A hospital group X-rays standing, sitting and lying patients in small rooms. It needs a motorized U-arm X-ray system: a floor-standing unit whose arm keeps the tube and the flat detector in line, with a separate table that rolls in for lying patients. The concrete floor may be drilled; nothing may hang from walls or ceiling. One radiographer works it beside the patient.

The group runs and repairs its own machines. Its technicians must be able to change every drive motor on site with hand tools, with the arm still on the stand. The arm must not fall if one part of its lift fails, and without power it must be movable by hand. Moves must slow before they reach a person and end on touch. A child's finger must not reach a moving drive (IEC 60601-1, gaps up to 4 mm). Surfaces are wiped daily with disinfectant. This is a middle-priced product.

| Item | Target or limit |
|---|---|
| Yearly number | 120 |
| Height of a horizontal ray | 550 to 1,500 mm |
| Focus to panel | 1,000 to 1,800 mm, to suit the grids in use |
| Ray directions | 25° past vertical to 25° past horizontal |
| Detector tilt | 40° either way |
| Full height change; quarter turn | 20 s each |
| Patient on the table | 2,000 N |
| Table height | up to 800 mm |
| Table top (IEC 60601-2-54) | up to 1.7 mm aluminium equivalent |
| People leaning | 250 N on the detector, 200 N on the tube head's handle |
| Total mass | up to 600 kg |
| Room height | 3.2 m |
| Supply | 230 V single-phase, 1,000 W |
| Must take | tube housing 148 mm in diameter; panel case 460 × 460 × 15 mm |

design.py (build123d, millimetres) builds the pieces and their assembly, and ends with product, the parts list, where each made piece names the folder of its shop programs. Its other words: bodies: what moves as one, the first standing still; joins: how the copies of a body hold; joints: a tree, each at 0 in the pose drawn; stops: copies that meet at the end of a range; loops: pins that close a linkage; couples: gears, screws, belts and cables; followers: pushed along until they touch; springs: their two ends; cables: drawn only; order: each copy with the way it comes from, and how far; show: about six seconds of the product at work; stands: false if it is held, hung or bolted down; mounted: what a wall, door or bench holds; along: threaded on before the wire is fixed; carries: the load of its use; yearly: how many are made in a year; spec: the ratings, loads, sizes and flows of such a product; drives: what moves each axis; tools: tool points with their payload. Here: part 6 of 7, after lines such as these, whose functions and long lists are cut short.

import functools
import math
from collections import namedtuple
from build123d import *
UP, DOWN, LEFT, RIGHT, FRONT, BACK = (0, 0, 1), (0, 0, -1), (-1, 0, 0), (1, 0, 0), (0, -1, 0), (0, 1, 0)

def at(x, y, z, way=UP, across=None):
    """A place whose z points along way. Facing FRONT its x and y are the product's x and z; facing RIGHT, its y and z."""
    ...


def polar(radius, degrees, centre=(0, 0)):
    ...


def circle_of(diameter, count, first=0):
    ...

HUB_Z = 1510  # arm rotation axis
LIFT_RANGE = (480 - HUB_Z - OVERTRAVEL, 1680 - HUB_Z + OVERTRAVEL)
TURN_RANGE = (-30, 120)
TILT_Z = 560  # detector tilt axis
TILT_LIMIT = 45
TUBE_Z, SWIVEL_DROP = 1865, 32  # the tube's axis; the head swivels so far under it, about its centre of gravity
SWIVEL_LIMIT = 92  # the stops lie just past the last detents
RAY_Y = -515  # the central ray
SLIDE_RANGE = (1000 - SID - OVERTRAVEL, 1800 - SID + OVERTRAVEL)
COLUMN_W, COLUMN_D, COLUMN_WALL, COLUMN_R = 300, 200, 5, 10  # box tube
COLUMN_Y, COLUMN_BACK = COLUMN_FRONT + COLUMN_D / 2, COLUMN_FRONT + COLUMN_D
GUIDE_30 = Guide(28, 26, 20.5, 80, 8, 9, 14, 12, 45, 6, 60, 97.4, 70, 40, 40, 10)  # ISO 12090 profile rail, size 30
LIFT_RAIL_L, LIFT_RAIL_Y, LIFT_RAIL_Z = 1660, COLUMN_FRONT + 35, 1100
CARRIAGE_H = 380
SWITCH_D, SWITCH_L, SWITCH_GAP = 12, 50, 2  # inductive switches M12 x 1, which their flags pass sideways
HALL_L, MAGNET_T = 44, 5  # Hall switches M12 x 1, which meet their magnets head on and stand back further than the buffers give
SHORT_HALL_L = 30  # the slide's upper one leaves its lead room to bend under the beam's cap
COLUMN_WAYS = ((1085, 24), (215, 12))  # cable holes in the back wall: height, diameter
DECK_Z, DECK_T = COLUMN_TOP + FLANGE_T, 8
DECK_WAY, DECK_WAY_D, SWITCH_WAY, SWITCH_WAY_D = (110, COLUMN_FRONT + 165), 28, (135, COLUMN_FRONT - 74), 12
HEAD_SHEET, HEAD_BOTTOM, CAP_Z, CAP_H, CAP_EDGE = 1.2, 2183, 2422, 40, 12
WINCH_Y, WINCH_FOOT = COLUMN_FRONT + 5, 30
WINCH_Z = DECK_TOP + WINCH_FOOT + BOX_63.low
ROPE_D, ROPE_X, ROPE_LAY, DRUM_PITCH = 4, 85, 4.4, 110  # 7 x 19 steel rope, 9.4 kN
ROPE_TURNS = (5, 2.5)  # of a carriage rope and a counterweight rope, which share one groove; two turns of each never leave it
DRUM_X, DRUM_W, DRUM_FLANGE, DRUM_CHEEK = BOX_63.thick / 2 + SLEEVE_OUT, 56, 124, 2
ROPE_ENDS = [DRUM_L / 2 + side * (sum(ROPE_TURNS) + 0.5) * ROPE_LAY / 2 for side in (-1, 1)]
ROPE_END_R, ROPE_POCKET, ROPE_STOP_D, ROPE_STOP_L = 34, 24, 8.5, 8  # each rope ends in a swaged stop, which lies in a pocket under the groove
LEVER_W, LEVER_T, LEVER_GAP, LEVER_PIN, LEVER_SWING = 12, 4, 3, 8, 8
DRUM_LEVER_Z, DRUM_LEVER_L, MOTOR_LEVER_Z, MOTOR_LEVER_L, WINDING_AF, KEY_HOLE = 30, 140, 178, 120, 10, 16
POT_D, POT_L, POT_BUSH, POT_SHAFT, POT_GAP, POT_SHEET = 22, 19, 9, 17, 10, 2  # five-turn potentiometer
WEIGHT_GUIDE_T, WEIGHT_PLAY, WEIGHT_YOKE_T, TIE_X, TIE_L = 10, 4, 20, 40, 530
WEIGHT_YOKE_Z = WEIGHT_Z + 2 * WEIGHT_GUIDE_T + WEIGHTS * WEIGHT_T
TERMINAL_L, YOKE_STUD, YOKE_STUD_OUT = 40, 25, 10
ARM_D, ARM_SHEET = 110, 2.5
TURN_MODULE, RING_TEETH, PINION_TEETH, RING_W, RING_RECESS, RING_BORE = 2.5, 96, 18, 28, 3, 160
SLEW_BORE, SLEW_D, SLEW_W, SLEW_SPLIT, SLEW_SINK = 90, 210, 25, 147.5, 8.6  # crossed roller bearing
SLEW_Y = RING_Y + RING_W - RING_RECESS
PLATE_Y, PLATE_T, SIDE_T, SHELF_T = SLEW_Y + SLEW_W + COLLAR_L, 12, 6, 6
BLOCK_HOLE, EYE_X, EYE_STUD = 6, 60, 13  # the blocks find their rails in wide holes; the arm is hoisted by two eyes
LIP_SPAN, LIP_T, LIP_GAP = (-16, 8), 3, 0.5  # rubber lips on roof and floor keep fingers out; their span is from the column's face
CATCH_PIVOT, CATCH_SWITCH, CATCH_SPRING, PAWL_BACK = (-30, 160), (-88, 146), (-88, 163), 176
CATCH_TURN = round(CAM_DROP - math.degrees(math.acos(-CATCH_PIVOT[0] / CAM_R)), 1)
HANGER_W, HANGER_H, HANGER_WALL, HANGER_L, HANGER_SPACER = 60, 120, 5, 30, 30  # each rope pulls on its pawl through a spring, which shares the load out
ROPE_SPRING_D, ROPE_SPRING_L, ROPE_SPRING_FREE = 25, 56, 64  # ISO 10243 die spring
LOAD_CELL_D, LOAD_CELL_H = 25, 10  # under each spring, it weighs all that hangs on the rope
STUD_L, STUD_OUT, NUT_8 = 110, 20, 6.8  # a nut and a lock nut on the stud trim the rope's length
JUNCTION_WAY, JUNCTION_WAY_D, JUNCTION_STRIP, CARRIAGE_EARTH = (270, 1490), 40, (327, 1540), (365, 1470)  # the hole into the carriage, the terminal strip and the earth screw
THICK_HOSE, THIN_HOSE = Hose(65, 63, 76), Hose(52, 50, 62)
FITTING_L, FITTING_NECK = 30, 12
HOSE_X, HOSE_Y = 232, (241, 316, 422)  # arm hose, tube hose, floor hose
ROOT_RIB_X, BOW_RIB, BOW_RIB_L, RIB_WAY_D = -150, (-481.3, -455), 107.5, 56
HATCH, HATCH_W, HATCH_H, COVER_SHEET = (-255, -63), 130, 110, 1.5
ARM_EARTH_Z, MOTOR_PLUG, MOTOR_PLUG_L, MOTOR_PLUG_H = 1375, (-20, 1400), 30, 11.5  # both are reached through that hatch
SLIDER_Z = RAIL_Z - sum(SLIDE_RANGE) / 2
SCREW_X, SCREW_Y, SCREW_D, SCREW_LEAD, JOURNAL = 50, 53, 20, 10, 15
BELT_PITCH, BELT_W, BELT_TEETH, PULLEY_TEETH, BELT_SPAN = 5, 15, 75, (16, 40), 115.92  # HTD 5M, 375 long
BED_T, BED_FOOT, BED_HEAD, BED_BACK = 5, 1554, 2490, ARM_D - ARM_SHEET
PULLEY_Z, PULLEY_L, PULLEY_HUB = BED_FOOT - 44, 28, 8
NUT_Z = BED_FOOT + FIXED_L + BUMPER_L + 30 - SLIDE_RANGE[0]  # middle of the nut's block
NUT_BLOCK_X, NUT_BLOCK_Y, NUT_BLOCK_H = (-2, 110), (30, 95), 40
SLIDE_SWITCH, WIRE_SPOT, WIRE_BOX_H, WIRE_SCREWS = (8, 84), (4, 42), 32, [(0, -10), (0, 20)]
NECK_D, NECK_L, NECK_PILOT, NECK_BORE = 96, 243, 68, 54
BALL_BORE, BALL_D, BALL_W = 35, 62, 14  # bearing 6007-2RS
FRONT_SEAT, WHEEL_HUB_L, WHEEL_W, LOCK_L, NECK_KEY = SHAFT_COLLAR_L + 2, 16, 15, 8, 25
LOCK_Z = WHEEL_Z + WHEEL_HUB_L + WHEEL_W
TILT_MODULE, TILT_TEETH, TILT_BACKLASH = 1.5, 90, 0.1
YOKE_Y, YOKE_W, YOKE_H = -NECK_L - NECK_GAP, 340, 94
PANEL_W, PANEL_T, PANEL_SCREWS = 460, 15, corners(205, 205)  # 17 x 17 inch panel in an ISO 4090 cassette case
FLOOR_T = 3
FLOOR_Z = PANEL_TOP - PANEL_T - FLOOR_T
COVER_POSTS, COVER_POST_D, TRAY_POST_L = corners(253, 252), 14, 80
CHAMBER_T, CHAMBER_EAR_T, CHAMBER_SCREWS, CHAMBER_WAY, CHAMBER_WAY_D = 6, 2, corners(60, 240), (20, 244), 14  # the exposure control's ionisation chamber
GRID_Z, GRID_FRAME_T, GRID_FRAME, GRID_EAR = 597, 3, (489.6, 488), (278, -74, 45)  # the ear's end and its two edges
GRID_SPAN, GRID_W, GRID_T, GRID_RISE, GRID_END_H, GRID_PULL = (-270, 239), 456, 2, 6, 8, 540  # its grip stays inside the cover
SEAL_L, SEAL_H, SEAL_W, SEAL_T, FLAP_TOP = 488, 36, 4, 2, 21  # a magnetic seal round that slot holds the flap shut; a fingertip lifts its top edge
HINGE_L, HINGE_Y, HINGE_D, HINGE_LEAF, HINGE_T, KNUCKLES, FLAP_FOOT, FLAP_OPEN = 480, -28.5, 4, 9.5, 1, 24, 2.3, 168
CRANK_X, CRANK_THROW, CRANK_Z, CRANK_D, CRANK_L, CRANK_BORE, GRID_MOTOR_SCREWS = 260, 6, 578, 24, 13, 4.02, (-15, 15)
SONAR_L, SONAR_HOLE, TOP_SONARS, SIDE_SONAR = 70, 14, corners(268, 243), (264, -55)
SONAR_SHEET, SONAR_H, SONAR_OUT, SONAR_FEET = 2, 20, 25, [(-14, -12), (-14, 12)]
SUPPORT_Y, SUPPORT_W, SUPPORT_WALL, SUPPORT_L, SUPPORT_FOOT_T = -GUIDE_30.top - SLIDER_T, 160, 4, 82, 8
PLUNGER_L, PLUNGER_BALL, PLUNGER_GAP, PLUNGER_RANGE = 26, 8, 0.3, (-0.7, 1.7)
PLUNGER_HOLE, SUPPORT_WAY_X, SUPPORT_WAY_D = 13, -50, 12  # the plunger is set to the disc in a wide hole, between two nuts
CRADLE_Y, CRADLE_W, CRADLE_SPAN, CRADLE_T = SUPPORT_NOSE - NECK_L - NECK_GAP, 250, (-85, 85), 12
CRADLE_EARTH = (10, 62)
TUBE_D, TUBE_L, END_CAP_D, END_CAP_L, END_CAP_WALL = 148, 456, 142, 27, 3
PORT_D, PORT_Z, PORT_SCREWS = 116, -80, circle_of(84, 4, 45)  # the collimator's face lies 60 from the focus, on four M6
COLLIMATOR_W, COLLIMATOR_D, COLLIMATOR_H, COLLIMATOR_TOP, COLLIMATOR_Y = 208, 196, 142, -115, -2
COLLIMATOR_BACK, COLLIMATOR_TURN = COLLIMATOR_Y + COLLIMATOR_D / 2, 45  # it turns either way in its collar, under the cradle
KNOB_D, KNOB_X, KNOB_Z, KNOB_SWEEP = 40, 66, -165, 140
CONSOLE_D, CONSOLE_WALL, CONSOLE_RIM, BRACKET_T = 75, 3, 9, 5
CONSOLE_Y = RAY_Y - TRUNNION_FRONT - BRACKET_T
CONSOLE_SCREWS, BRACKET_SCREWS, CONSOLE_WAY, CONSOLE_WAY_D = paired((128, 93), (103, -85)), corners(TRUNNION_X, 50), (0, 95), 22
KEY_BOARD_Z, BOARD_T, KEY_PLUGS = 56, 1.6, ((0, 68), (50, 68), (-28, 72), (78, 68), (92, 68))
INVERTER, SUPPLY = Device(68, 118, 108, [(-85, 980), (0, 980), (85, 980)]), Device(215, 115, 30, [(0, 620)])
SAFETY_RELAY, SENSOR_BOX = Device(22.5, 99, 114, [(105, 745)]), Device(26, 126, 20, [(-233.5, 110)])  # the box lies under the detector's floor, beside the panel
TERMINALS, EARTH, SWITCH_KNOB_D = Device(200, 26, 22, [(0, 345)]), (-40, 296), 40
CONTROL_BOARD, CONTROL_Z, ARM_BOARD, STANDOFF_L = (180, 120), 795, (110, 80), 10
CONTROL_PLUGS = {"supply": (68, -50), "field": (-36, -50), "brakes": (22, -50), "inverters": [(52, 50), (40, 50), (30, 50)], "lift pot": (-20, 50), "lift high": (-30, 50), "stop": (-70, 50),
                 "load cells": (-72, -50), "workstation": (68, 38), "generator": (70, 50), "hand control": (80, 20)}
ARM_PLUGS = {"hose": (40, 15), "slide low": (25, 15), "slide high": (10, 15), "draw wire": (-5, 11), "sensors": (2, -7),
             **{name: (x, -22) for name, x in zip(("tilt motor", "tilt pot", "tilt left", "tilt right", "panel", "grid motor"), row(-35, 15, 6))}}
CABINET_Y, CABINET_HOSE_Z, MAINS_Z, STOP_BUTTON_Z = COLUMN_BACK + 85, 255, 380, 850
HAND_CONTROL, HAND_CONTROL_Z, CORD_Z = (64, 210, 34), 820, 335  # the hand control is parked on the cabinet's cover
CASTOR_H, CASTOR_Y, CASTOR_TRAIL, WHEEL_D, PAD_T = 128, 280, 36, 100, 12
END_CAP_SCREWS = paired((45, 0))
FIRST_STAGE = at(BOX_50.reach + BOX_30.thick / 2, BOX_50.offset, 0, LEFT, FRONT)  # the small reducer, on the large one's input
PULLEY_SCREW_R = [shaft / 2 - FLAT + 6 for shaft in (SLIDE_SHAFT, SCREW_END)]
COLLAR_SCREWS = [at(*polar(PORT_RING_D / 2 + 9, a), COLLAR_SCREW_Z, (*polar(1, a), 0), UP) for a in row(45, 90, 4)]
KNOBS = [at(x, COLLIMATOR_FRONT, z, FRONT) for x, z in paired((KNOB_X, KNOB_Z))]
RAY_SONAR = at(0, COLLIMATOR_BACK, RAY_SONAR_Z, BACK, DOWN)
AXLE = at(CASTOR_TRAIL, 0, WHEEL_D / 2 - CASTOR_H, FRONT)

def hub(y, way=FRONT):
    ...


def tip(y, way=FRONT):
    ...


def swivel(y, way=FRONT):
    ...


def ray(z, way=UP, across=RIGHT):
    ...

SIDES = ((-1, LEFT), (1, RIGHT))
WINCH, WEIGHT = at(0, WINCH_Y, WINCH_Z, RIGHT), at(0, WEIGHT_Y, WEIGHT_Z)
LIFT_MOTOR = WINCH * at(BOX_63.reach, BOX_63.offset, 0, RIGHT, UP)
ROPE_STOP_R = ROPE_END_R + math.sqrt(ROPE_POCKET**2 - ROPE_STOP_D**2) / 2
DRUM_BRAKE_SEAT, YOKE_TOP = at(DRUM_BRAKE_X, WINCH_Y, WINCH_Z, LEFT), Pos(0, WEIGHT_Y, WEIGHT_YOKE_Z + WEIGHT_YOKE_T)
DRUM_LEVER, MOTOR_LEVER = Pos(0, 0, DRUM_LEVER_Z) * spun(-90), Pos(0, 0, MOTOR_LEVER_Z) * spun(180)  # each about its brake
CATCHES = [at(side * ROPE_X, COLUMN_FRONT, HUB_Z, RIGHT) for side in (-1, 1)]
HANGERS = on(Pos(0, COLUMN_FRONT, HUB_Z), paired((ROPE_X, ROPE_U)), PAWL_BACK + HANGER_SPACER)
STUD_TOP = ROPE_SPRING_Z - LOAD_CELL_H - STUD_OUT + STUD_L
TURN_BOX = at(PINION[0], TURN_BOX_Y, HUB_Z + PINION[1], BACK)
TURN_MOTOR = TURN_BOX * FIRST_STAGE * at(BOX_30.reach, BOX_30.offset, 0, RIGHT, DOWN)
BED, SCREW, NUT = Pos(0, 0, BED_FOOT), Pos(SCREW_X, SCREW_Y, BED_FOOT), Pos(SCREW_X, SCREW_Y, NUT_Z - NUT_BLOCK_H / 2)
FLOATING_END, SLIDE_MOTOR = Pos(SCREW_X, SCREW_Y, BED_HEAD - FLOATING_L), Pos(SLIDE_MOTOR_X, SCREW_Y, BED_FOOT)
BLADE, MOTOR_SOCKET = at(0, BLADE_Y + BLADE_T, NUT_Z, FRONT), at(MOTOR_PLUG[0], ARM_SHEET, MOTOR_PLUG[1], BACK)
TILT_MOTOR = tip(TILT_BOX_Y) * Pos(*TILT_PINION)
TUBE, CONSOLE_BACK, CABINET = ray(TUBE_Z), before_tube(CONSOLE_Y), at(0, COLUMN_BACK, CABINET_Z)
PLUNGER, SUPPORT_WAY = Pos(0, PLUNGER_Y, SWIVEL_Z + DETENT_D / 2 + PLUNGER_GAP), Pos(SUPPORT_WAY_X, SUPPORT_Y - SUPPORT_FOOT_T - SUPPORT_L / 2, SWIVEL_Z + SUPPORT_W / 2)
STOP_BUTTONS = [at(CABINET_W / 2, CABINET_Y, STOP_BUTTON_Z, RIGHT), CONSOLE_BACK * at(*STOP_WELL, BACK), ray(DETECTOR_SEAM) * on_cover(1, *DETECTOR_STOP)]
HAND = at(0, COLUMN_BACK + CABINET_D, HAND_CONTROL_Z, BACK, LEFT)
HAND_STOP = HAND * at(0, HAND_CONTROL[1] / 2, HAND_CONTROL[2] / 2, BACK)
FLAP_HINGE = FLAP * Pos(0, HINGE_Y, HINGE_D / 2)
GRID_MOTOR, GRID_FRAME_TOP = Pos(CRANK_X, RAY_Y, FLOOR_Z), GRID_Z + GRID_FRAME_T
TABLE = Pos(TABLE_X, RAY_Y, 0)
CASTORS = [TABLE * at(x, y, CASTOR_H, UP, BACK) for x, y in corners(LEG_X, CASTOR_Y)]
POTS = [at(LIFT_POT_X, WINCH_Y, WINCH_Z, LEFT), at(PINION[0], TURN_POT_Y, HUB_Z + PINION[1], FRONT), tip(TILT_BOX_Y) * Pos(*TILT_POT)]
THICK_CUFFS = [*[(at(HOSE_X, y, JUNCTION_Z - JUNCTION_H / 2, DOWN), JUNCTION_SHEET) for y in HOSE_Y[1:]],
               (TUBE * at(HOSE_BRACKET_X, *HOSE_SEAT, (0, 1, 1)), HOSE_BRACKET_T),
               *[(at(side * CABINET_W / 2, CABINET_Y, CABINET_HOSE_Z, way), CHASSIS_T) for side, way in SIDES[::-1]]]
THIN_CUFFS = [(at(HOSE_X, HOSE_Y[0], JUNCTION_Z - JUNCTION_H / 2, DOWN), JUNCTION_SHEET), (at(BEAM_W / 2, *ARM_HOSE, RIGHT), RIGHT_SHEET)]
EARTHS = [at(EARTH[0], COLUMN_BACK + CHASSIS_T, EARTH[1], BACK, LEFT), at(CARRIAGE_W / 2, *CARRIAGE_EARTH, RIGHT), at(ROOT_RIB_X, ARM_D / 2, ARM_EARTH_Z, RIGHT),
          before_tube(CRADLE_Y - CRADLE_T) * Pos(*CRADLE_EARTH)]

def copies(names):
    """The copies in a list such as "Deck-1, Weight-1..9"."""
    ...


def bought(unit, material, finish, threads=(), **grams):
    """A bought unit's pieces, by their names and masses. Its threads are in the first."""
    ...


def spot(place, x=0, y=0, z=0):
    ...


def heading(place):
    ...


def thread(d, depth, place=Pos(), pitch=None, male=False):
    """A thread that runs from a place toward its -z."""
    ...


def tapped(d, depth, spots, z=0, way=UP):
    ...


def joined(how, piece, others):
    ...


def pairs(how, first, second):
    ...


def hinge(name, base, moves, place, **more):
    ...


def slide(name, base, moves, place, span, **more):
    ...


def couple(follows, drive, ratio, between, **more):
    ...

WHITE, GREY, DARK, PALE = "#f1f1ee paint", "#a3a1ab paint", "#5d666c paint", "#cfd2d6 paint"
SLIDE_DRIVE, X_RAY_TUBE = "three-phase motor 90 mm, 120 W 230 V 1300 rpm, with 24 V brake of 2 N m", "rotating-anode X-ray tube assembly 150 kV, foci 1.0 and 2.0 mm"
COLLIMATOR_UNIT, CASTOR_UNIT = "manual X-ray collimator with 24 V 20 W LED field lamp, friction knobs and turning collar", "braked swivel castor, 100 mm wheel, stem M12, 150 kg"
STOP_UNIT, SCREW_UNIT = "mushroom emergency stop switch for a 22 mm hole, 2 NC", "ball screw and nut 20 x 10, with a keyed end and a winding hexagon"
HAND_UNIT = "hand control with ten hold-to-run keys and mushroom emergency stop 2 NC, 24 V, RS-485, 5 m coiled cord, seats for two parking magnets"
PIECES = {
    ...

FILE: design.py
    **bought("shaft nut KM7, M35 x 1.5, set with threadlocker", "steel", "blackened steel", [thread(BALL_BORE, LOCK_L, Pos(0, 0, LOCK_L), 1.5)], Neck_lock_nut=65),
    **bought("timing pulley HTD 5M, 16 teeth, 15 mm belt, bore 10 with keyway", "aluminium", "aluminium", [thread(4, 6, at(0, -PULLEY_SCREW_R[0] - 1, PULLEY_HUB / 2, FRONT))], Motor_pulley=26),
    **bought("timing pulley HTD 5M, 40 teeth, 15 mm belt, bore 10 with keyway", "aluminium", "aluminium", [thread(4, 6, at(0, -PULLEY_SCREW_R[1] - 1, PULLEY_HUB / 2, FRONT))], Screw_pulley=165),
    "Belt": {"bought": f"timing belt round-tooth {BELT_PITCH} mm, {BELT_W} wide, endless, {BELT_PITCH * BELT_TEETH} long, {BELT_TEETH} teeth", "material": "rubber", "finish": "black rubber", "grams": 19, "flexible": True},
    **bought("rubber stop buffer 30 x 30, stud M8", "rubber", "black rubber", [thread(8, 20, male=True)], Buffer=40),
    **bought("ring bumper 34 x 22 x 14", "rubber", "black rubber", Bumper=9),
    **bought(f"EPDM rubber sheet {LIP_T} thick, cut to size", "rubber", "black rubber", Wiper_lip=22),
    **bought(f"EPDM rubber strip 31 x 15, {CARRIAGE_H} long", "rubber", "black rubber", Side_lip=210),
    **bought("parallel key DIN 6885 A 8 x 7 x 32", "steel C45", "steel", Drum_key=13), **bought("parallel key DIN 6885 A 8 x 7 x 50", "steel C45", "steel", Reducer_key=21),
    **bought("parallel key DIN 6885 A 8 x 7 x 36", "steel C45", "steel", Brake_key=15), **bought("parallel key DIN 6885 A 10 x 8 x 25", "steel C45", "steel", Neck_key=14),
    **bought("parallel key DIN 6885 A 6 x 6 x 16", "steel C45", "steel", Stub_key=4),
    "Circlip": {"bought": "circlip DIN 471 25 x 1.2", "material": "spring steel", "finish": "blackened spring steel", "grams": 1.8, "flexible": True},
    **bought("clevis pin 10 x 44, grooved for an E-clip", "steel C45", "zinc steel", Catch_pin=30),
    **bought(f"swaged stud terminal M8 x {YOKE_STUD} for 4 mm wire rope", "stainless steel 316", "stainless steel", [thread(8, YOKE_STUD, male=True)], Rope_end=34),
    **bought(f"swaged stud terminal M8 x {STUD_L} for 4 mm wire rope", "stainless steel 316", "stainless steel", [thread(8, STUD_L / 2, Pos(0, 0, -STUD_L / 2), male=True)], Rope_stud=66),
    **bought("swaged steel end stop for 4 mm wire rope", "stainless steel 316", "stainless steel", Rope_stop=3),
    **bought(f"die spring ISO 10243 red {ROPE_SPRING_D} x {ROPE_SPRING_FREE}, 123 N/mm, free length {ROPE_SPRING_FREE}", "spring steel", "red paint", Rope_spring=85),
    **bought("lifting eye bolt DIN 580 M8, 140 kg", "steel", "zinc steel", [thread(8, EYE_STUD, male=True)], Eye_bolt=55),
    **bought(f"through-hole load cell 5 kN, {LOAD_CELL_D} x 8.4 x {LOAD_CELL_H}, with amplifier 24 V, 1 to 10 V", "stainless steel 316", "stainless steel", Load_cell=30),
    **bought("heavy washer DIN 7349 5.3 x 15 x 2", "steel", "zinc steel", Tilt_motor_washer=2.4),
    **bought("steel spacer 14 x 8.4 x 30", "steel", "zinc steel", Hanger_spacer=23), **bought("steel spacer 10 x 5.3 x 40", "steel", "zinc steel", Brake_spacer=18),
    **bought("steel spacer 8 x 4.3 x 15", "steel", "zinc steel", Chamber_spacer=4),
    **bought("heavy washer DIN 7349 6.4 x 17 x 3", "steel", "zinc steel", Motor_washer=4.6),
    **bought("steel spacer 14 x 6.4 x 25", "steel", "zinc steel", Motor_plate_spacer=24),
    **bought(f"hexagon standoff M5 x {TRAY_POST_L}, male-female", "steel", "zinc steel", [thread(5, 12, male=True), thread(5, 12, Pos(0, 0, TRAY_POST_L))], Tray_post=34),
    **bought("five-turn potentiometer 10 kOhm", "brass", "#2456a6 plastic", [thread(10, POT_BUSH, Pos(0, 0, POT_BUSH), 0.75, True)], Potentiometer=18, Potentiometer_shaft=6),
    **bought("inductive limit switch M12 x 1, 24 V 200 mA, 4 mm, NO and NC", "brass", "nickel", [thread(SWITCH_D, SWITCH_L - 3.5, Pos(0, 0, SWITCH_L - 3), 1, True)], Limit_switch=28),
    **bought("Hall limit switch M12 x 1, 24 V, 20 mT, NC", "brass", "nickel", [thread(SWITCH_D, HALL_L - 3.5, Pos(0, 0, HALL_L - 3), 1, True)], Hall_switch=25),
    **bought("Hall limit switch M12 x 1, short barrel, 24 V, 20 mT, NC", "brass", "nickel", [thread(SWITCH_D, SHORT_HALL_L - 3.5, Pos(0, 0, SHORT_HALL_L - 3), 1, True)], Short_Hall_switch=18),
    **bought("draw-wire potentiometer 1000 mm", "PA6", "black plastic", tapped(4, 9, WIRE_SCREWS, 0, DOWN), Draw_wire_sensor=50),
    **bought("draw-wire end M4", "brass", "brass", [thread(4, 7, male=True)], Draw_wire_end=2),
    **bought("ball plunger M12 x 26 with an 8 mm ball, 30 to 55 N", "steel", "blackened steel", [thread(12, PLUNGER_L - 2, Pos(0, 0, PLUNGER_L - 1), male=True)], Plunger_body=11, Plunger=2),
    **bought("ultrasonic distance sensor M12 x 1, 24 V, 20 to 400 mm, 0 to 10 V", "brass", "nickel", [thread(SWITCH_D, SONAR_L - 3.5, Pos(0, 0, SONAR_L - 3), 1, True)], Collision_sensor=25),
    **bought("sensor input box, eight ports 0 to 10 V or switched, 24 V, RS-485", "PA6", "black plastic", Sensor_box=120),
    **bought("foam safety bumper 480 x 460 x 30, self-adhesive, 24 V, NC", "foam", "#5d666c plastic", Tray_bumper=550),
    **bought("cable tie 4.8 x 200 on an adhesive mount 28 x 28", "PA6", "white plastic", Cable_tie=4),
    **bought("hose cuff M63 x 1.5", "PA6", "#cfd2d6 plastic", [thread(THICK_HOSE.thread, FITTING_NECK, pitch=1.5, male=True)], Thick_cuff=40),
    **bought("lock nut M63 x 1.5", "PA6", "#cfd2d6 plastic", [thread(THICK_HOSE.thread, 7, Pos(0, 0, 7), 1.5)], Thick_cuff_nut=9),
    **bought("hose cuff M50 x 1.5", "PA6", "#cfd2d6 plastic", [thread(THIN_HOSE.thread, FITTING_NECK, pitch=1.5, male=True)], Thin_cuff=30),
    **bought("lock nut M50 x 1.5", "PA6", "#cfd2d6 plastic", [thread(THIN_HOSE.thread, 7, Pos(0, 0, 7), 1.5)], Thin_cuff_nut=6),
    **bought("cable gland M20 x 1.5", "PA6", "#cfd2d6 plastic", [thread(20, 9, pitch=1.5, male=True)], Mains_gland=11),
    **bought("cable gland M20 x 1.5 for cords of 6 to 10 mm", "PA6", "#cfd2d6 plastic", [thread(20, 9, pitch=1.5, male=True)], Cord_gland=11),
    **bought("lock nut M20 x 1.5", "PA6", "#cfd2d6 plastic", [thread(20, 6, Pos(0, 0, 6), 1.5)], Gland_nut=2),
    **bought(STOP_UNIT, "PA6", "yellow plastic", [thread(22, 9.5, Pos(0, 0, -0.5), 1.5, True)], Stop_button_body=14), **bought(STOP_UNIT, "PA6", "red plastic", Stop_button=14),
    **bought(STOP_UNIT, "PA6", "grey plastic", [thread(22, 6, Pos(0, 0, 6), 1.5)], Stop_button_nut=4, Stop_contacts=28),
    **bought(HAND_UNIT, "ABS", "#cfd2d6 plastic", Hand_control=300), **bought(HAND_UNIT, "PA6", "red plastic", Hand_stop=10),
    **bought("latching plug and socket, 7 poles and earth, 250 V 10 A, on an adhesive foot", "PA6", "grey plastic", Motor_socket=14, Motor_plug=14),
    **bought(f"snap-in blanking plug, hole {KEY_HOLE}, wall {HEAD_SHEET}", "PA6", "white plastic", Head_plug=0.7),
    **bought(f"snap-in blanking plug, hole {KEY_HOLE}, wall {ARM_SHEET}", "PA6", "white plastic", Beam_plug=0.8),
    **bought("frequency inverter 230 V 0.4 kW, RS-485", "PC-ABS V0", "black plastic", Inverter=800),
    **bought("enclosed power supply 230 V to 24 V, 350 W", "aluminium", "aluminium", Power_supply=760),
    **bought("two-pole main switch and circuit breaker 230 V 10 A, with extended rotary knob", "PA6", "grey plastic", Circuit_breaker=230),
    **bought("ring cable lug M5 for 2.5 mm2", "copper", "tin", Earth_lug=1.1), **bought("serrated lock washer DIN 6798 A 5.3", "spring steel", "zinc steel", Earth_washer=0.4),
    **bought("serrated lock washer DIN 6798 A 4.3", "spring steel", "zinc steel", Cover_washer=0.2),
    **{f"{name} grommet": {"bought": f"snap-in grommet, hole {hole}, wall {wall}", "material": "PA6", "finish": "black plastic", "grams": grams} for name, hole, wall, grams in (
        ("Large", COLUMN_WAYS[0][1], COLUMN_WALL, 1.1), ("Small", COLUMN_WAYS[1][1], COLUMN_WALL, 0.5), ("Console", CONSOLE_WAY_D, BRACKET_T, 0.8), ("Deck", DECK_WAY_D, DECK_T, 1.7),
        ("Switch", SWITCH_WAY_D, DECK_T, 0.6), ("Junction", JUNCTION_WAY_D, SIDE_T, 2.1), ("Rib", RIB_WAY_D, ARM_SHEET, 2.1), ("Support", SUPPORT_WAY_D, SUPPORT_WALL, 0.5),
        ("Floor", CHAMBER_WAY_D, FLOOR_T, 0.5))},
    **bought("mains filter 230 V 10 A", "steel", "zinc steel", Mains_filter=260), **bought("four-pole contactor 12 A with mirror contact, 24 V coil", "PA6", "grey plastic", Contactor=360),
    **bought("two-channel emergency stop relay 24 V with contactor monitoring", "PA6", "yellow plastic", Safety_relay=190),
    **bought("terminal strip, 24 poles with earth block", "PA6", "grey plastic", Terminal_strip=210),
    **bought(X_RAY_TUBE, "lead-lined aluminium", WHITE, [*tapped(6, 12, PORT_SCREWS, PORT_Z, DOWN), *[thread(4, 11, at(side * TUBE_L / 2, y, z, way)) for side, way in SIDES for y, z in END_CAP_SCREWS]], Tube_housing=13500),
    **bought(X_RAY_TUBE, "glass", "clear", Tube_insert=700), **bought(X_RAY_TUBE, "steel", "steel", Anode=1300, Cathode=200), **bought(X_RAY_TUBE, "copper", "copper", Anode_stator=2300),
    **bought(COLLIMATOR_UNIT, "lead-lined steel", WHITE, [thread(4, 6, RAY_SONAR * Pos(*foot)) for foot in SONAR_FEET], Collimator=4800),
    **bought(COLLIMATOR_UNIT, "aluminium", WHITE, [thread(5, 9.5, place * Pos(0, 0, 1)) for place in COLLAR_SCREWS], Collimator_collar=400),
    **bought(COLLIMATOR_UNIT, "aluminium", PALE, Collimator_facia=120), **bought(COLLIMATOR_UNIT, "ABS", "#f1f1ee plastic", Knob=25),
    **bought(COLLIMATOR_UNIT, "acrylic", "clear", Collimator_window=45), **bought(COLLIMATOR_UNIT, "lead", "dark grey paint", Shutters=1100),
    **bought(COLLIMATOR_UNIT, "glass", "chrome", Field_mirror=70, Field_lamp=30),
    **bought("7 inch touch display 24 V 4 W", "ABS", "#2340c8 plastic", Display=210), **bought("7 inch touch display 24 V 4 W", "glass", "#58a6e0 plastic", Screen=60),
    **bought("flat panel detector 17 x 17 inch, amorphous silicon, 24 V 20 W", "carbon fibre", "black plastic", tapped(4, 8, PANEL_SCREWS, 0, DOWN), Flat_panel=4200),

    **bought("anti-scatter grid 10:1, 40 lines a centimetre, in a carrier; focused at 1,000, and changed for one at 1,800", "aluminium", "aluminium", Grid=1700),
    **bought("magnetic catch 40 N", "PA6", "white plastic", Grid_catch=12),
    **bought(f"self-adhesive magnetic seal, {SEAL_T} thick, cut to size", "ferrite-filled rubber", "black rubber", Flap_seal=30),
    **bought(f"continuous hinge 19 x {HINGE_L}", "stainless steel 304", "stainless steel", Flap_hinge=58, Flap_hinge_leaf=46),
    **bought("three-field ionisation chamber for exposure control, with preamplifier", "polycarbonate", "black plastic", Exposure_chamber=700),
    **bought("radiolucent carbon fibre and foam sandwich plate, 10 thick, cut to size", "carbon fibre", "black plastic", Face_plate=750),
    **bought(CASTOR_UNIT, "zinc steel", "zinc steel", [thread(12, 25, Pos(0, 0, 25), male=True)], Castor_head=82, Castor_fork=218), **bought(CASTOR_UNIT, "rubber", "grey", Castor_wheel=230),
    **bought("plug for square tube 60 x 3", "polyethylene", "#cfd2d6 plastic", Tube_plug=19)}

PIECES["Keypad"]["flexible"] = True  # the embossed keys give
PIECES["Neck shaft"]["threads"] = [thread(BALL_BORE, LOCK_L + 4, Pos(0, 0, LOCK_Z + LOCK_L + 1.5), 1.5, True)]

BODIES = {
    "column": "Base plate-1, Column-1",
    "drum": "Drum shaft-1, Lift worm wheel-1, Drum key-1..2, Reducer key-1, Drum-1..2, Drum cheek-1..4, Rope stop-1..4, Brake key-1, Drum brake disc-1, Circlip-1..2, Potentiometer shaft-1, Shaft set screw-1",
    "lift rotor": "Lift rotor-1", "lift brake lever": "Lift brake lever-1", "drum brake lever": "Drum brake lever-1",
    "counterweight": "Weight-1..9, Weight guide-1..2, Weight yoke-1, Tie rod-1..2, Tie washer-1..2, Tie nut-1..4, Rope end-1..2, Rope nut-5..6",
    "carriage": "Carriage plate-1, Left carriage side-1, Right carriage side-1, Carriage floor-1, Carriage roof-1, Lift block-1..4, Block shim-1..4, Lift block screw-1..16, Catch lug-1..4, "
                "Catch spring-1..2, Catch pin-1..2, Catch clip-1..2, Junction box-1, Junction end-1..2, Junction screw-1..4, Terminal strip-2, Strip screw-1..2, Thick cuff-1..2, Thick cuff nut-1..2, Thin cuff-1, "
                "Thin cuff nut-1, Hub sleeve-1, Slew inner ring-1, Inner ring screw-1..12, Turn stop-1..2, Gear guard-1..2, Guard post-1..6, Guard screw-1..6, Skirt screw-1..6, Turn reducer-1, Turn first reducer-1, "
                "Turn motor-1, Turn stator-1, Turn brake-1, Turn reducer screw-1..4, Turn pot bracket-1, Potentiometer-2, Pot nut-2, Pot bracket screw-3..4, Limit switch-1..4, Switch nut-1..4, "
                "Lift magnet-1..2, Junction grommet-1, Floor screw-1..4, Earth washer-11..14, Earth washer-2, Earth lug-2, Earth screw-2, Floor tongue-1, Eye bolt-1..2, "
                "Junction lid-1, Lid screw-1..4, Lid nut-1..4, Wiper lip-1..2, Side lip-1..2",
    **{f"{side} pawl": f"Catch pawl-{k}, Hanger spacer-{k}, Rope hanger-{k}, Hanger screw-{k}, Rope spring-{k}" for k, side in ((1, "left"), (2, "right"))},
    **{f"{side} stud": f"Rope stud-{k}, Load cell-{k}, Rope nut-{2 * k - 1}..{2 * k}" for k, side in ((1, "left"), (2, "right"))},
    "turn pinion": "Pinion shaft-1, Turn worm wheel-1, Reducer key-2, Circlip-3, Potentiometer shaft-2, Shaft set screw-2",
    "turn worm": "Turn worm-1", "turn rotor": "Turn rotor-1",
    "arm": "Front cheek-1, Rear cheek-1, Left wall-1, Outer rim-1, Tip rim-1, Inner rim-1, Right wall-1, Root rib-1, Bow rib-1, Rail ladder-1, Spine-1, Hub plate-1, Hub ring-1, Tip plate-1, "
           "Beam cap-1, Cover nut-7..19, Rib grommet-1, Cable tie-1, Earth washer-3, Earth lug-3, Earth screw-3, Earth washer-5..10, Motor washer-1..4, Hall switch-3, Short Hall switch-1, Switch nut-9..10, "
           "Shoulder hatch-1, Tip hatch-1, Cover screw-13..25, Arm board-1, Standoff-1..4, Board screw-1..4, Ring gear-1, Slew outer ring-1, Outer ring screw-1..10, Stop finger-1, "
           "Finger screw-1..2, Thin cuff-2, Thin cuff nut-2, Beam rail-1, Beam rail screw-1..13, Rail cap-1..13, Slide bed-1, Bed screw-1..6, Slide motor-1, Slide stator-1, "
           "Slide brake-1, Slide motor screw-1..4, Belt-1, Fixed support-1, Floating support-1, Fixed support screw-1..4, Floating support screw-1..4, Bumper-1..2, "
           "Draw wire sensor-1, Draw wire screw-1..2, Limit switch-5..6, Switch nut-5..6, Neck-1, Bearing outer ring-1..2, Neck screw-1..6, Tilt motor plate-1, "
           "Motor plate spacer-1..2, Motor plate screw-1..2, Tilt motor-1, Tilt motor screw-1..3, Tilt motor washer-1..3, Tilt dowel-1..2, Potentiometer-3, "
           "Support washer-1..4, Brake spacer-1..2, Screw brake plate-1, Brake post screw-1..2, Screw brake-1, Screw brake screw-1..3, Belt hatch-1, Motor socket-1, Motor plug-1, Earth nut-1, Beam plug-1..3",
    "slide rotor": "Slide rotor-1, Motor pulley-1, Pulley set screw-1",
    "ball screw": "Ball screw-1, Screw pulley-1, Pulley set screw-2, Fixed support ring-1, Floating support ring-1, Screw lock nut-1, Screw brake disc-1",
    "slider": "Slider-1, Slide block-1, Short slide block-1, Slider screw-1..6, Ball nut-1, Nut block-1, Slide magnet-1..2, Ball nut screw-1..4, Draw wire end-1, Drive link-1, Link blade-1, Blade screw-1..2, "
              "Link screw-1..4, Support foot-1, Support box-1, Support nose-1, Support screw-1..4, Plunger body-1, Plunger nut-1..2, Neck-2, Bearing outer ring-3..4, "
              "Neck screw-7..12, Stop pin-2..3, Link washer-1..4, Support grommet-1, Swivel brake-1, Swivel brake screw-1..3",
    "plunger": "Plunger-1",
    "head": "Cradle-1, Neck shaft-2, Bearing inner ring-3..4, Neck key-2, Neck lock nut-2, Detent disc-1, Stop pin-1, Cradle screw-1..4, Trunnion saddle-1..2, Saddle screw-1..4, "
            "Trunnion cap-1..2, Clamp screw-1..4, Tube housing-1, Tube insert-1, Anode-1, Cathode-1, Anode stator-1, Tube end cap-1..2, End cap screw-1..4, Port ring-1, "
            "Port screw-1..4, Collimator collar-1, Collimator screw-1..4, Hose bracket-1, "
            "Hose bracket screw-1..2, Thick cuff-3, Thick cuff nut-3, Console bracket-1, Console bracket screw-1..4, Handle half-1..2, Console grommet-1, Console shell-1, Console screw-1..4, "
            "Keypad-1, Display-1, Screen-1, Key board-1, Key board screw-1..6, Earth washer-4, Earth lug-4, Earth screw-4, Bearing spacer-2, Brake stub-1, Cross pin-1, Stub key-1, "
            "Swivel brake disc-1, Sonar bracket-3, Sensor screw-5..6, Collision sensor-7, Sensor nut-9..10, Stop button body-2, Stop button nut-2, Stop contacts-2",
    "collimator": "Collimator-1, Collimator facia-1, Collimator window-1, Shutters-1, Field mirror-1, Field lamp-1, Leaning bracket-1, Sensor screw-7..8, Collision sensor-8, Sensor nut-11..12",
    "left knob": "Knob-1", "right knob": "Knob-2",
    "detector": "Detector yoke-1, Neck shaft-1, Bearing inner ring-1..2, Neck key-1, Neck lock nut-1, Tilt gear-1, Tilt stop-1, Yoke screw-1..4, Detector bearer-1..2, Detector floor-1, "
                "Flat panel-1, Panel screw-1..4, Grid guide-1..4, Grid guide screw-1..8, Grid motor-1, Grid motor screw-1..2, Detector cover-1, Cover post-1..4, Tray post-1..4, "
                "Detector tray-1, Tray screw-1..4, Bearing spacer-1, Exposure chamber-1, Chamber spacer-1..4, Chamber screw-1..4, Face plate-1, Limit switch-7, Switch nut-11, Tray bumper-1, "
                "Sonar bracket-1..2, Sensor screw-1..4, Collision sensor-1..6, Sensor nut-1..8, Sensor box-1, Sensor box screw-1..2, Floor grommet-1, Flap seal-1, Flap hinge-1, "
                "Stop button body-3, Stop button nut-3, Stop contacts-3",
    "grid flap": "Grid flap-1, Flap hinge leaf-1",
    "tilt pinion": "Tilt motor shaft-1, Tilt pinion-1, Pinion set screw-1", "pot pinion": "Potentiometer shaft-3, Pot pinion-1, Pot set screw-1",
    "grid": "Grid frame-1, Grid rail-1..2, Grid screw-1..4, Grid catch-1, Grid catch screw-1..2", "grid drawer": "Grid-1",
    "grid crank": "Grid motor shaft-1, Grid crank-1, Crank pin-1, Shaft set screw-3",
    "stop button": "Stop button-1", "console stop": "Stop button-2", "detector stop": "Stop button-3", "hand stop": "Hand stop-1",
    "table": "Table top-1, Table rail-1..2, Table end bar-1..2, Table corner-1..4, Corner screw-1..8, Leg cheek-1..4, Leg nose-1..4, Leg arch-1..2, Leg seat-1..2, Seat screw-1..8, "
             "Table foot-1..2, Table tie-1..2, Tube plug-1..4, Castor pad-1..4, Castor head-1..4",
    **{f"{part} {k}": f"Castor {part}-{k}" for part in ("fork", "wheel") for k in (1, 2, 3, 4)}}

JOINS = [
    *joined("weld", "Column-1", "Base plate-1, Column flange-1, Lift stop-1..2"), *pairs("weld", "Deck-1, Carriage floor-1", "Drum brake plate-1, Floor tongue-1"),
    *joined("weld", "Carriage plate-1", "Left carriage side-1, Right carriage side-1, Carriage roof-1"),
    *joined("weld", "Carriage roof-1", "Left carriage side-1, Right carriage side-1, Catch lug-1..4"), *joined("weld", "Junction box-1", "Junction end-1..2"),
    *[join for cheek in ("Front", "Rear") for join in joined("weld", f"{cheek} cheek-1", "Left wall-1, Outer rim-1, Tip rim-1, Inner rim-1, Right wall-1, Root rib-1, Bow rib-1")],
    *pairs("weld", "Left wall-1, Outer rim-1, Tip rim-1, Inner rim-1", "Outer rim-1, Tip rim-1, Inner rim-1, Right wall-1"),
    *joined("weld", "Front cheek-1", "Rail ladder-1, Tip plate-1"), *joined("weld", "Rail ladder-1", "Spine-1, Left wall-1, Right wall-1"),
    *joined("weld", "Rear cheek-1", "Hub ring-1, Hub plate-1"), *joined("weld", "Hub ring-1", "Hub plate-1"),
    *joined("weld", "Support box-1", "Support foot-1, Support nose-1"), *joined("weld", "Drive link-1", "Link blade-1"),
    *joined("weld", "Detector yoke-1", "Detector bearer-1..2, Detector floor-1"), *joined("weld", "Detector floor-1", "Detector bearer-1..2"),
    *joined("weld", "Console bracket-1", "Handle half-1..2"), *joined("weld", "Handle half-1", "Handle half-2"),
    *[join for leg, two in ((1, "1..2"), (2, "3..4")) for part in ("Table foot", "Leg seat") for join in joined("weld", f"{part}-{leg}", f"Leg cheek-{two}, Leg nose-{two}")],
    *[join for k in range(4) for join in joined("weld", f"Leg cheek-{k + 1}", f"Leg arch-{k // 2 + 1}, Leg nose-{k // 2 * 2 + 1}..{k // 2 * 2 + 2}")],
    *joined("weld", "Table foot-1", "Table tie-1..2, Castor pad-1, Castor pad-3"), *joined("weld", "Table foot-2", "Table tie-1..2, Castor pad-2, Castor pad-4"),
    *joined("press", "Table foot-1", "Tube plug-1, Tube plug-3"), *joined("press", "Table foot-2", "Tube plug-2, Tube plug-4"),
    *joined("press", "Beam rail-1", "Rail cap-1..13"), *joined("press", "Carriage plate-1", "Turn stop-1..2"),
    *pairs("press", "Tilt gear-1, Detent disc-1, Support nose-1, Support nose-1", "Tilt stop-1, Stop pin-1..3"), *joined("press", "Grid crank-1", "Crank pin-1"),
    *pairs("press", "Neck shaft-1..2", "Bearing inner ring-1, Bearing inner ring-3"), *joined("press", "Ball screw-1", "Floating support ring-1"),
    *joined("press", "Tip plate-1", "Tilt dowel-1..2"), *joined("press", "Brake stub-1", "Cross pin-1"), *joined("press", "Junction box-1", "Lid nut-1..4"),
    *joined("snap", "Column-1", "Large grommet-1, Small grommet-1..2"), *joined("snap", "Deck-1", "Deck grommet-1, Switch grommet-1"),
    *pairs("snap", "Console bracket-1, Right carriage side-1, Root rib-1, Support box-1, Detector floor-1", "Console grommet-1, Junction grommet-1, Rib grommet-1, Support grommet-1, Floor grommet-1"),
    *joined("press", "Cabinet chassis-1", "Cover nut-1..6"), *joined("press", "Rear cheek-1", "Cover nut-7..13"), *joined("press", "Beam cap-1", "Cover nut-14..15"),
    *joined("press", "Right wall-1", "Cover nut-16..19"), *joined("snap", "Rear cheek-1", "Beam plug-1..2"), *joined("snap", "Beam cap-1", "Beam plug-3"), *joined("snap", "Rear head cover-1", "Head plug-1"),
    *joined("glue", "Front cheek-1", "Motor socket-1"), *joined("glue", "Detector cover-1", "Flap seal-1, Flap hinge-1"), *joined("glue", "Grid flap-1", "Flap hinge leaf-1"),
    *joined("glue", "Hand control-1", "Hand magnet-1..2"), *joined("magnet", "Cabinet cover-1", "Hand magnet-1..2"),
    *pairs("glue", "Carriage floor-1, Carriage roof-1, Right wall-1, Carriage roof-1, Carriage floor-1, Left carriage side-1, Right carriage side-1", "Lift magnet-1..2, Cable tie-1, Wiper lip-1..2, Side lip-1..2"), *joined("glue", "Nut block-1", "Slide magnet-1..2"),
    *joined("press", "Shoulder hatch-1", "Standoff-1..4"), *joined("press", "Cabinet chassis-1", "Standoff-5..10"),
    *pairs("glue", "Fixed support-1, Floating support-1", "Bumper-1..2"), *joined("glue", "Face plate-1", "Detector cover-1, Cover post-1..4"),
    *joined("glue", "Column-1", "Rail bed-1..2"), *joined("glue", "Detector tray-1", "Tray bumper-1"), *joined("glue", "Console shell-1", "Keypad-1, Display-1"), *joined("clamp", "Tube housing-1", "Trunnion cap-1..2"),
    *joined("press", "Tube housing-1", "Tube insert-1, Anode-1, Cathode-1, Anode stator-1")]

TABLE_TRAVEL = 700
JOINTS = [
    # The whole lift is free with the arm level. With the arm upright the controller keeps it off the floor by its potentiometers, and off table and patient by the collision sensors and the ropes' load cells.
    # Every move stops when its key is let go.
    slide("lift", "column", "carriage", Pos(0, LIFT_RAIL_Y, HUB_Z), LIFT_RANGE),
    hinge("rotation", "carriage", "arm", hub(SLEW_Y + SLEW_W / 2, BACK), range=list(TURN_RANGE)),
    slide("tube slide", "arm", "slider", Pos(0, -GUIDE_30.height, SLIDER_Z), SLIDE_RANGE),
    hinge("detector tilt", "arm", "detector", tip(YOKE_Y / 2, BACK), range=[-TILT_LIMIT, TILT_LIMIT]),
    hinge("tube swivel", "slider", "head", swivel(CRADLE_Y + NECK_L / 2, BACK), range=[-SWIVEL_LIMIT, SWIVEL_LIMIT], holds_by=["Swivel brake disc-1", "Swivel brake-1"]),
    slide("plunger", "slider", "plunger", PLUNGER, PLUNGER_RANGE),
    hinge("collimator turn", "head", "collimator", ray(TUBE_Z + COLLIMATOR_TOP), range=[-COLLIMATOR_TURN, COLLIMATOR_TURN], holds_by=["Collimator-1", "Collimator collar-1"]),
    *[hinge(f"{name.lower()} lever", "column", f"{name.lower()} lever", place * at(0, 0, 0, FRONT), range=[0, LEVER_SWING], holds_by=[f"{name} lever-1", f"{name}-1"])
      for name, place in (("Lift brake", LIFT_MOTOR * MOTOR_LEVER), ("Drum brake", DRUM_BRAKE_SEAT * DRUM_LEVER))],
    hinge("drum", "column", "drum", WINCH), hinge("lift rotor", "column", "lift rotor", LIFT_MOTOR),
    slide("counterweight", "column", "counterweight", WEIGHT, (-LIFT_RANGE[1], -LIFT_RANGE[0])),
    # A pawl's range ends where its first tooth touches; under the load it rolls on by some degrees as the wall gives
    *[hinge(name, "carriage", name, place * Pos(*CATCH_PIVOT), range=[0, CATCH_TURN], holds_by="load") for name, place in zip(("left pawl", "right pawl"), CATCHES)],
    *[slide(f"{side} stud", f"{side} pawl", f"{side} stud", place, (ROPE_SPRING_L - ROPE_SPRING_FREE, ROPE_SPRING_FREE - ROPE_SPRING_L), holds_by="load") for side, place in zip(("left", "right"), HANGERS)],
    hinge("turn pinion", "carriage", "turn pinion", TURN_BOX), hinge("turn worm", "carriage", "turn worm", TURN_BOX * FIRST_STAGE), hinge("turn rotor", "carriage", "turn rotor", TURN_MOTOR),
    hinge("ball screw", "arm", "ball screw", SCREW), hinge("slide rotor", "arm", "slide rotor", SLIDE_MOTOR),
    hinge("tilt pinion", "arm", "tilt pinion", TILT_MOTOR), hinge("pot pinion", "arm", "pot pinion", POTS[2]),
    hinge("grid crank", "detector", "grid crank", GRID_MOTOR), slide("grid", "detector", "grid", ray(GRID_Z, BACK), (-CRANK_THROW, CRANK_THROW)),
    slide("grid drawer", "grid", "grid drawer", ray(GRID_FRAME_TOP + GRID_RISE, LEFT, BACK), (0, GRID_PULL), comes_out=True, holds_by=["Grid-1", "Grid catch-1"], after={"grid flap": FLAP_OPEN}),
    hinge("grid flap", "detector", "grid flap", FLAP_HINGE * at(0, 0, 0, RIGHT), range=[0, FLAP_OPEN], holds_by=["Grid flap-1", "Flap seal-1"]),
    *[hinge(name, "collimator", name, TUBE * place, range=span, holds_by=[knob, "Collimator-1"])
      for name, place, span, knob in zip(("left knob", "right knob"), KNOBS, ([0, KNOB_SWEEP], [-KNOB_SWEEP, 0]), copies("Knob-1..2"))],
    *[slide(name, base, name, place * at(0, 0, 39, DOWN), (0, 5), holds_by="hand")  # they latch down until they are twisted
      for name, base, place in zip(("stop button", "console stop", "detector stop", "hand stop"), ("column", "head", "detector", "column"), (*STOP_BUTTONS, HAND_STOP))],
    slide("table", "column", "table", TABLE * at(0, 0, CASTOR_H, FRONT), (0, TABLE_TRAVEL), loose=True),
    *[hinge(f"fork {k}", "table", f"fork {k}", place) for k, place in enumerate(CASTORS, 1)],
    *[hinge(f"wheel {k}", f"fork {k}", f"wheel {k}", place * AXLE) for k, place in enumerate(CASTORS, 1)]]

COUPLES = [
    {"follows": "drum", "drive": "lift", "ratio": -360 / (math.pi * DRUM_PITCH), "cable": True},
    {"follows": "counterweight", "drive": "drum", "ratio": math.pi * DRUM_PITCH / 360, "cable": True},
    couple("lift rotor", "drum", 100, "Lift rotor-1, Lift worm wheel-1", unit=True),
    couple("turn pinion", "rotation", -RING_TEETH / PINION_TEETH, "Pinion shaft-1, Ring gear-1"),
    couple("turn worm", "turn pinion", 30, "Turn worm-1, Turn worm wheel-1", unit=True), couple("turn rotor", "turn worm", 10, "Turn rotor-1, Turn worm-1", unit=True),
    couple("ball screw", "tube slide", -360 / SCREW_LEAD, "Ball screw-1, Ball nut-1", unit=True),
    {"follows": "slide rotor", "drive": "ball screw", "between": ["Motor pulley-1", "Screw pulley-1"], "belt": "Belt-1"},
    couple("tilt pinion", "detector tilt", TILT_TEETH / PINION_TEETH, "Tilt pinion-1, Tilt gear-1"),
    couple("pot pinion", "detector tilt", TILT_TEETH / PINION_TEETH, "Pot pinion-1, Tilt gear-1")]


def hose_run(first, last, *legs):
    """A hose's course from one cuff to another: [body, point, heading], through legs of (body, point, point, ...)."""
    spots = [(legs[0][0], spot(first, z=FITTING_L)), *[(leg[0], point) for leg in legs for point in leg[1:]], (legs[-1][0], spot(last, z=FITTING_L))]
    ways = [Vector(heading(first)), *[(Vector(b[1]) - Vector(p[1])).normalized() + (Vector(p[1]) - Vector(a[1])).normalized() for a, p, b in zip(spots, spots[1:], spots[2:])],
            -Vector(heading(last))]
    run = [(body, Vector(point), way.normalized()) for (body, point), way in zip(spots, ways)]
    return [(run[0][0], Vector(spot(first, z=10)), run[0][2]), *run, (run[-1][0], Vector(spot(last, z=10)), run[-1][2])]


def within(run, first, last):
    """A cable's course inside a hose, from the mouth of one cuff to that of the other, where it lies off the middle by these vectors."""
    across, sides = Vector(first), []
    for body, point, way in run:
        across = (across - way * across.dot(way)).normalized() * Vector(first).length
        sides.append(across)
    twist = math.degrees(math.atan2(sides[-1].cross(Vector(last)).dot(run[-1][2]), sides[-1].dot(Vector(last))))
    shares = [min(max((k - 1) / (len(run) - 3), 0), 1) for k in range(len(run))]
    return [(body, point + side.rotate(Axis((0, 0, 0), way), twist * share), way) for (body, point, way), side, share in zip(run, sides, shares)]


def cable(d, *legs, finish="black rubber"):
    """A cable through legs of (body, corner, corner, ...), its corners rounded."""
    marks = [mark for leg in legs for mark in (leg if isinstance(leg, list) else [(leg[0], Vector(point), None) for point in leg[1:]])]
    through = []
    for k, (body, point, way) in enumerate(marks):
        before, after = point - marks[max(k - 1, 0)][1], marks[min(k + 1, len(marks) - 1)][1] - point
        if way or k in (0, len(marks) - 1) or before.get_angle(after) < 1:
            through.append((body, point, way or before + after))
        else:
            reach = 3.3 * d * math.tan(math.radians(before.get_angle(after) / 2))
            through += [(body, point - before.normalized() * reach, before), (body, point + after.normalized() * reach, after)]
    return {"d": d, "finish": finish, "through": [[body, [round(v, 1) for v in point], [round(v, 3) for v in way.normalized()]] for body, point, way in through]}


def rope(side, bodies, face, foot, turns):
    """A rope that rises from its end on the drum's front (-1) or back (1), and lies in the groove for so many turns, to its stop."""
    quarters, anchor = round(4 * turns), side * (DRUM_X + DRUM_W / 2) + face * (ROPE_ENDS[1] - ROPE_ENDS[0]) / 2
    run = [(body, Vector(side * ROPE_X, WINCH_Y + face * DRUM_PITCH / 2, foot + TERMINAL_L + rise), Vector(UP)) for body, rise in zip(bodies, (0, TERMINAL_L))]
    for k in range(quarters):
        (y, z), (along, up) = polar(DRUM_PITCH / 2, 90 * k), polar(1, 90 * k + 90)
        run.append(("drum" if k else "column", Vector(anchor - face * ROPE_LAY * (quarters - k) / 4, WINCH_Y + face * y, WINCH_Z + z), Vector(0, face * along, up)))
    (y, z), (along, up) = polar(DRUM_PITCH / 2, 180 + face * -6), polar(1, 180 + face * 84)
    run.append(("drum", Vector(anchor, WINCH_Y + y, WINCH_Z + z), Vector(0, along, up)))
    run += [("drum", Vector(anchor, WINCH_Y - radius, WINCH_Z), Vector(BACK)) for radius in (DRUM_PITCH / 2 - 6, ROPE_STOP_R - ROPE_STOP_L)]
    return cable(ROPE_D, run, finish="steel")


FLOOR_RUN = hose_run(THICK_CUFFS[3][0], THICK_CUFFS[1][0], ("column", (360, 600, 255), (440, 470, 340), (335, 410, 560)), ("carriage", (262, 418, 900), (236, HOSE_Y[2], 1200)))
# The tube hose is 2,250 long; the slide's upper end takes 2,150 of it
TUBE_RUN = hose_run(THICK_CUFFS[0][0], THICK_CUFFS[2][0], ("carriage", (245, 285, 1225), (262, 30, 1150), (265, -330, 1280), (234, -550, 1490)),
                    ("slider", (202, -510, 1670)), ("head", (158, -265, 1897), (60, -190, 2070), (-38, -285, 2120)))
ARM_RUN = hose_run(THIN_CUFFS[0][0], THIN_CUFFS[1][0], ("carriage", (208, 255, 1150), (198, 225, 975), (200, 145, 920), (214, 70, 1020), (229, 55, 1280)), ("arm", (214, 55, 1480)))
BOW = [(-370, 1440), (-450, 1300), (-481, 1120), (-481, 990), (-450, 800), (-390, 665), (-300, 572)]  # the middle of the sickle
PANEL_Y, ARM_PLUG_Y, LANE = COLUMN_BACK + STANDOFF_L + BOARD_T, ARM_D + COVER_SHEET - STANDOFF_L - BOARD_T - 3, COLUMN_BACK + 95
NECK_LANES, KEY_PLUG_Y = [(x, TILT_Z + z) for x, z in (*circle_of(12, 5, 90), (0, 0))], CONSOLE_Y - KEY_BOARD_Z + BOARD_T  # six cables lie side by side in the tilt shaft


def from_control(plug, y):
    """Out of a plug of the control board, as far as y."""
    return [(-plug[0], depth, CONTROL_Z + plug[1]) for depth in (PANEL_Y, y)]


def from_arm_board(plug, y):
    return [(HATCH[0] + ARM_PLUGS[plug][0], depth, HUB_Z + HATCH[1] + ARM_PLUGS[plug][1]) for depth in (ARM_PLUG_Y, y)]


def down_the_bow(plug, y, shift):
    """From a plug of the arm board to the sickle's tip."""
    return "arm", *from_arm_board(plug, y), *[(u + shift, y, z) for u, z in BOW]


def to_arm_board(plug, y, *start):
    return "arm", *start, *from_arm_board(plug, y)[::-1]


def to_strip(y, z, *start):
    """From inside the carriage to the junction box's terminals."""
    return "carriage", *start, (160, y, z), (203, y, z), (203, y, JUNCTION_STRIP[1] - TERMINALS.h / 2)


def in_floor_hose(y, z):
    return within(FLOOR_RUN, (0, y, z), (-y, -z, 0))


def through_neck(lane, y, *detector):
    """From the sickle's tip, at y, through the tilt shaft, and on by points about the central ray."""
    x, z = NECK_LANES[lane]
    return ("arm", (x, y, z)), ("detector", (x, YOKE_Y + 14, z), (x, YOKE_Y - 45, z), *[(u, RAY_Y + v, w) for u, v, w in detector])


def into_console(x, z, *end):
    """Over the tube and through the console's grommet, so far off its middle; then by points about the console's back."""
    return "head", *[(x, y, TUBE_Z + CONSOLE_WAY[1] + z) for y in (RAY_Y - 40, CONSOLE_Y - 20)], *[(u, CONSOLE_Y - depth, TUBE_Z + v) for u, v, depth in end]


def to_key_board(plug, x, z):
    return into_console(x, z, (*KEY_PLUGS[plug], 34), (*KEY_PLUGS[plug], KEY_BOARD_Z - BOARD_T))


def to_sensor_box(port, *start):
    """From a sensor, by points about the central ray; those from the right pass under the bearers."""
    (x, y), = SENSOR_BOX.spots
    return "detector", *[(u, RAY_Y + v, w) for u, v, w in (*start, (x, y + port, FLOOR_Z - 45), (x, y + port, FLOOR_Z - SENSOR_BOX.d))]


HAND_CORD = [spot(HAND, 0, -HAND_CONTROL[1] / 2, HAND_CONTROL[2] / 2), (0, 707, 420), (-120, 707, CORD_Z), (-193, 707, CORD_Z),
             (-193, CABINET_Y, CORD_Z), (-116, CABINET_Y, CORD_Z), (-124, 650, 400)]
# The three motor cables, from the cabinet on, with the cores of motor and brakes in one sheath
LIFT_FEED = [("column", (-4, 505, 1085), (104, 505, 1200), (104, 505, WINCH_Z + 25))]
TURN_FEED = [("column", (60, 668, 330), (90, 625, 275)), in_floor_hose(0, 20), ("carriage", (228, 402, 1508), (226, 305, 1508), (226, 270, 1490), (113, 270, 1490))]
SLIDE_FEED = [("column", (92, 672, 350), (100, 611, 269)), in_floor_hose(-14, 14), ("carriage", (268, 400, 1505), (268, 250, 1505)), within(ARM_RUN, (0, -10, 0), (0, -10, 0)),
              ("arm", (99, 45, 1562), (99, 51, 1525), (99, 51, MOTOR_PLUG[1]), (-55, 75, MOTOR_PLUG[1]), *[spot(MOTOR_SOCKET, x, 0, MOTOR_PLUG_H) for x in (-35, 0)])]

# Electrics
# 230 V, 10 A: mains cord, gland, main breaker, filter. From there to the 24 V supply, and through two contactors in series to the three inverters.
#   Inverter 1 feeds the lift motor (2 A) up the column; 2 the rotation motor (1.1 A) and 3 the slide motor (0.8 A) through the floor hose; the slide motor and its brakes have a plug behind the belt hatch.
#   The earth core ends on the terminal strip. Wires of 2.5 mm2 run from there to earth screws in the column, the carriage, the arm's root rib and the tube's cradle;
#   serrated washers bond the bed to the arm, the floor to the carriage and the cabinet's cover to its chassis, and each motor cable has its own earth core.
# 24 V, 14.6 A: from the supply to the control board, and from there through the contactors' fourth poles back to its switched rail. It fuses each branch within its plugs' rating,
#   and the supply gives twice the largest fuse: sensors 1 A, stop circuit 1 A, lamp 1.5 A, head 3 A, arm 2 A, the arm's motors 5 A, brakes 6.3 A.
#   The control board switches the three motor brakes (0.8 A each, two cores in each motor's cable), the screw brake (0.6 A, beside the slide motor's) and the drum brake (2.3 A).
#   It commands the inverters by RS-485, never the lift's together with another, and reads the lift's and the rotation's potentiometer and limit switches and the two load cells, those of the carriage by the junction box's strip.
#   If a potentiometer moves faster than its motor is told to, or while it is told to stand, it drops that axis's brakes. It tries each brake alone against its motor once a day.
#   The hand control is on the same bus, and works every axis from beside the patient, wherever the console stands.
#   The arm board, on the bus through the arm hose, drives the tilt motor (3.5 A at peak) and the grid motor (0.4 A), feeds the panel (0.8 A), and reads the draw wire,
#   the tilt potentiometer, four limit switches and its own inclinometer. It passes the bus on to the sensor box, which reads the detector's six collision sensors, the bumper and the grid switch.
#   The key board, on the bus through the tube hose, feeds the display and reads the head's two collision sensors and its inclinometer. While a square key is held it releases the swivel brake (1.3 A).
#   The bus ends in 120 ohms on the arm board and on the key board, and two resistors on the control board hold it at its idle level while no node sends.
#   A TVS array guards the bus at each plug where it leaves a board for a hose or a long lead. The potentiometers' plugs are of a smaller series than those that carry 24 V.
#   The field lamp (0.8 A) has its own lead. Every limit switch, collision sensor and load cell is wired so that a broken lead reads as tripped, and a silent node stops all axes.
# Stop circuit: both contacts of the four stop buttons (console, detector, hand control, cabinet) lie in the safety relay's two channels. It drops both contactors, so all drives stop
#   and all brakes close, and it resets only when their mirror contacts show that neither has welded.
# Each collision sensor gives a distance. Any move that brings it nearer, by whatever axis, slows to a quarter at a first reading and ends at a second:
#   detector's top, 150 and 42 (the table's rails hang 14 under its top, so 28 stay free); detector's sides, 200 and 75; collimator, 300 and 150 (its latch pins stand 22 ahead);
#   tube's end, 360 and 210 (its cap stands 110 ahead). The bumper ends a move on touch.
# The load cells guard what no sensor sees, the beam too: when their sum strays 150 N from the arm's weight during a move, the move ends and backs off 30.
#   A slack-rope switch blocks inverter 1's down input. The way back always stays free.
# The generator and the workstation stand apart. Their seven cables end at the cabinet's left cuff: two for high voltage, the anode stator's lead, the panel's Ethernet, the chamber's lead,
#   and two to the control board. By the workstation's (RS-422) it reads the axes and steps them between the exposures of a spliced radiograph, while the operator holds the exposure switch.
#   By the generator's, the preparation contact starts the grid; the release relay closes only while all axes stand, as the grid switch shows mid-stroke.
CABLES = [
    *[rope(side, [f"{name} stud", "carriage"], -1, HUB_Z + PAWL_BACK + HANGER_SPACER + STUD_TOP, ROPE_TURNS[0]) for side, name in ((-1, "left"), (1, "right"))],
    *[rope(side, ["counterweight"], 1, WEIGHT_YOKE_Z + WEIGHT_YOKE_T + YOKE_STUD_OUT, ROPE_TURNS[1]) for side in (-1, 1)],

    cable(0.6, ("arm", (*WIRE_SPOT, BED_FOOT + WIRE_BOX_H)), ("slider", (*WIRE_SPOT, NUT_Z - NUT_BLOCK_H / 2 - 6)), finish="steel"),
    *[cable(hose.d, run, finish="#d5d8dc plastic") for hose, run in ((THICK_HOSE, FLOOR_RUN), (THICK_HOSE, TUBE_RUN), (THIN_HOSE, ARM_RUN))],
    # mains, earth, and the cabinet's own wiring
    cable(9, ("column", (-205, 720, 17), (-205, 625, 17), (-205, CABINET_Y, MAINS_Z), (-108, CABINET_Y, MAINS_Z), (-108, 570, MAINS_Z), (-108, 570, 420))),
    cable(3, ("column", (-150, CABINET_Y, MAINS_Z), (-128, CABINET_Y, MAINS_Z), (-90, CABINET_Y, MAINS_Z - 8), (-90, 550, MAINS_Z - 8), (-90, 550, 358)), finish="green plastic"),
    cable(3, ("column", (EARTH[0], 550, 332), spot(EARTHS[0], 0, 17, 2)), finish="green plastic"),
    *[cable(3, *legs, finish="green plastic") for legs in (
        [("column", (-10, 552, 332), (-10, 552, 290), (70, 647, 258)), in_floor_hose(22, 3), ("carriage", (210, 419, 1480), (198, 395, 1505), (198, 395, 1527))],
        [("carriage", (194, CARRIAGE_EARTH[0], 1527), spot(EARTHS[1], 0, 17, 2))],
        [("carriage", (198, 250, 1527), (198, 250, 1510), (242, 241, 1480)), within(ARM_RUN, (13, 0, 0), (0, 0, -13)), ("arm", (104, 54.5, 1549), (104, 54.5, 1412), (-148, 55, 1412), spot(EARTHS[2], 0, 17, 2))],
        [("carriage", (198, 296, 1527), (198, 296, 1505), (211, 320, 1470)), within(TUBE_RUN, (-21, 4, 0), (-12, -11, 11)),
         ("head", (-67, RAY_Y + 45, TUBE_Z + 148), (CRADLE_EARTH[0], RAY_Y + 98, TUBE_Z + 100), spot(EARTHS[3], 0, 17, 2))])],
    cable(6, ("column", (-83, 562, 500), (-83, 562, 530), (-40, 556, 530), (-40, 556, 500))),
    cable(6, ("column", (0, 554, 500), (0, 554, 520), (20, 552, 542), (20, 552, 562.5))),
    cable(6, ("column", (0, 556, 420), (0, 556, 392), (80, 566, 392), (80, 566, 421))),
    cable(8, ("column", (82, 575, 499), (82, 575, 528), (72, 640, 528), (61, 640, 390), (61, 580, 390), (61, 580, 421))),
    *[cable(6, ("column", (x, 578, 499), (x, 578, 530), (x, 600, 560), (end - 20, 600, 880), (end - 20, 600, 921))) for x, end in zip((31, 45, 59), (-85, 0, 85))],
    cable(6, ("column", (-70, 552, 677.5), (-70, 552, 698), (-70, 590, 698), *from_control(CONTROL_PLUGS["supply"], 590)[::-1])),
    cable(4, ("column", (109, 560, 499), (109, 560, 522), (100, 590, 545), (-65.5, 592, 715), (-65.5, 592, 745), (-65.5, PANEL_Y + 10, 745))),
    cable(4, ("column", (27, 556, 499), (27, 556, 520), (27, 582, 545), (-58, 582, 725), (-58, 582, 745), (-58, PANEL_Y, 745))),
    *[cable(4, ("column", *from_control(plug, 570), (x, 570, 890), (x, 570, z - INVERTER.h / 2))) for plug, (x, z) in zip(CONTROL_PLUGS["inverters"], INVERTER.spots)],
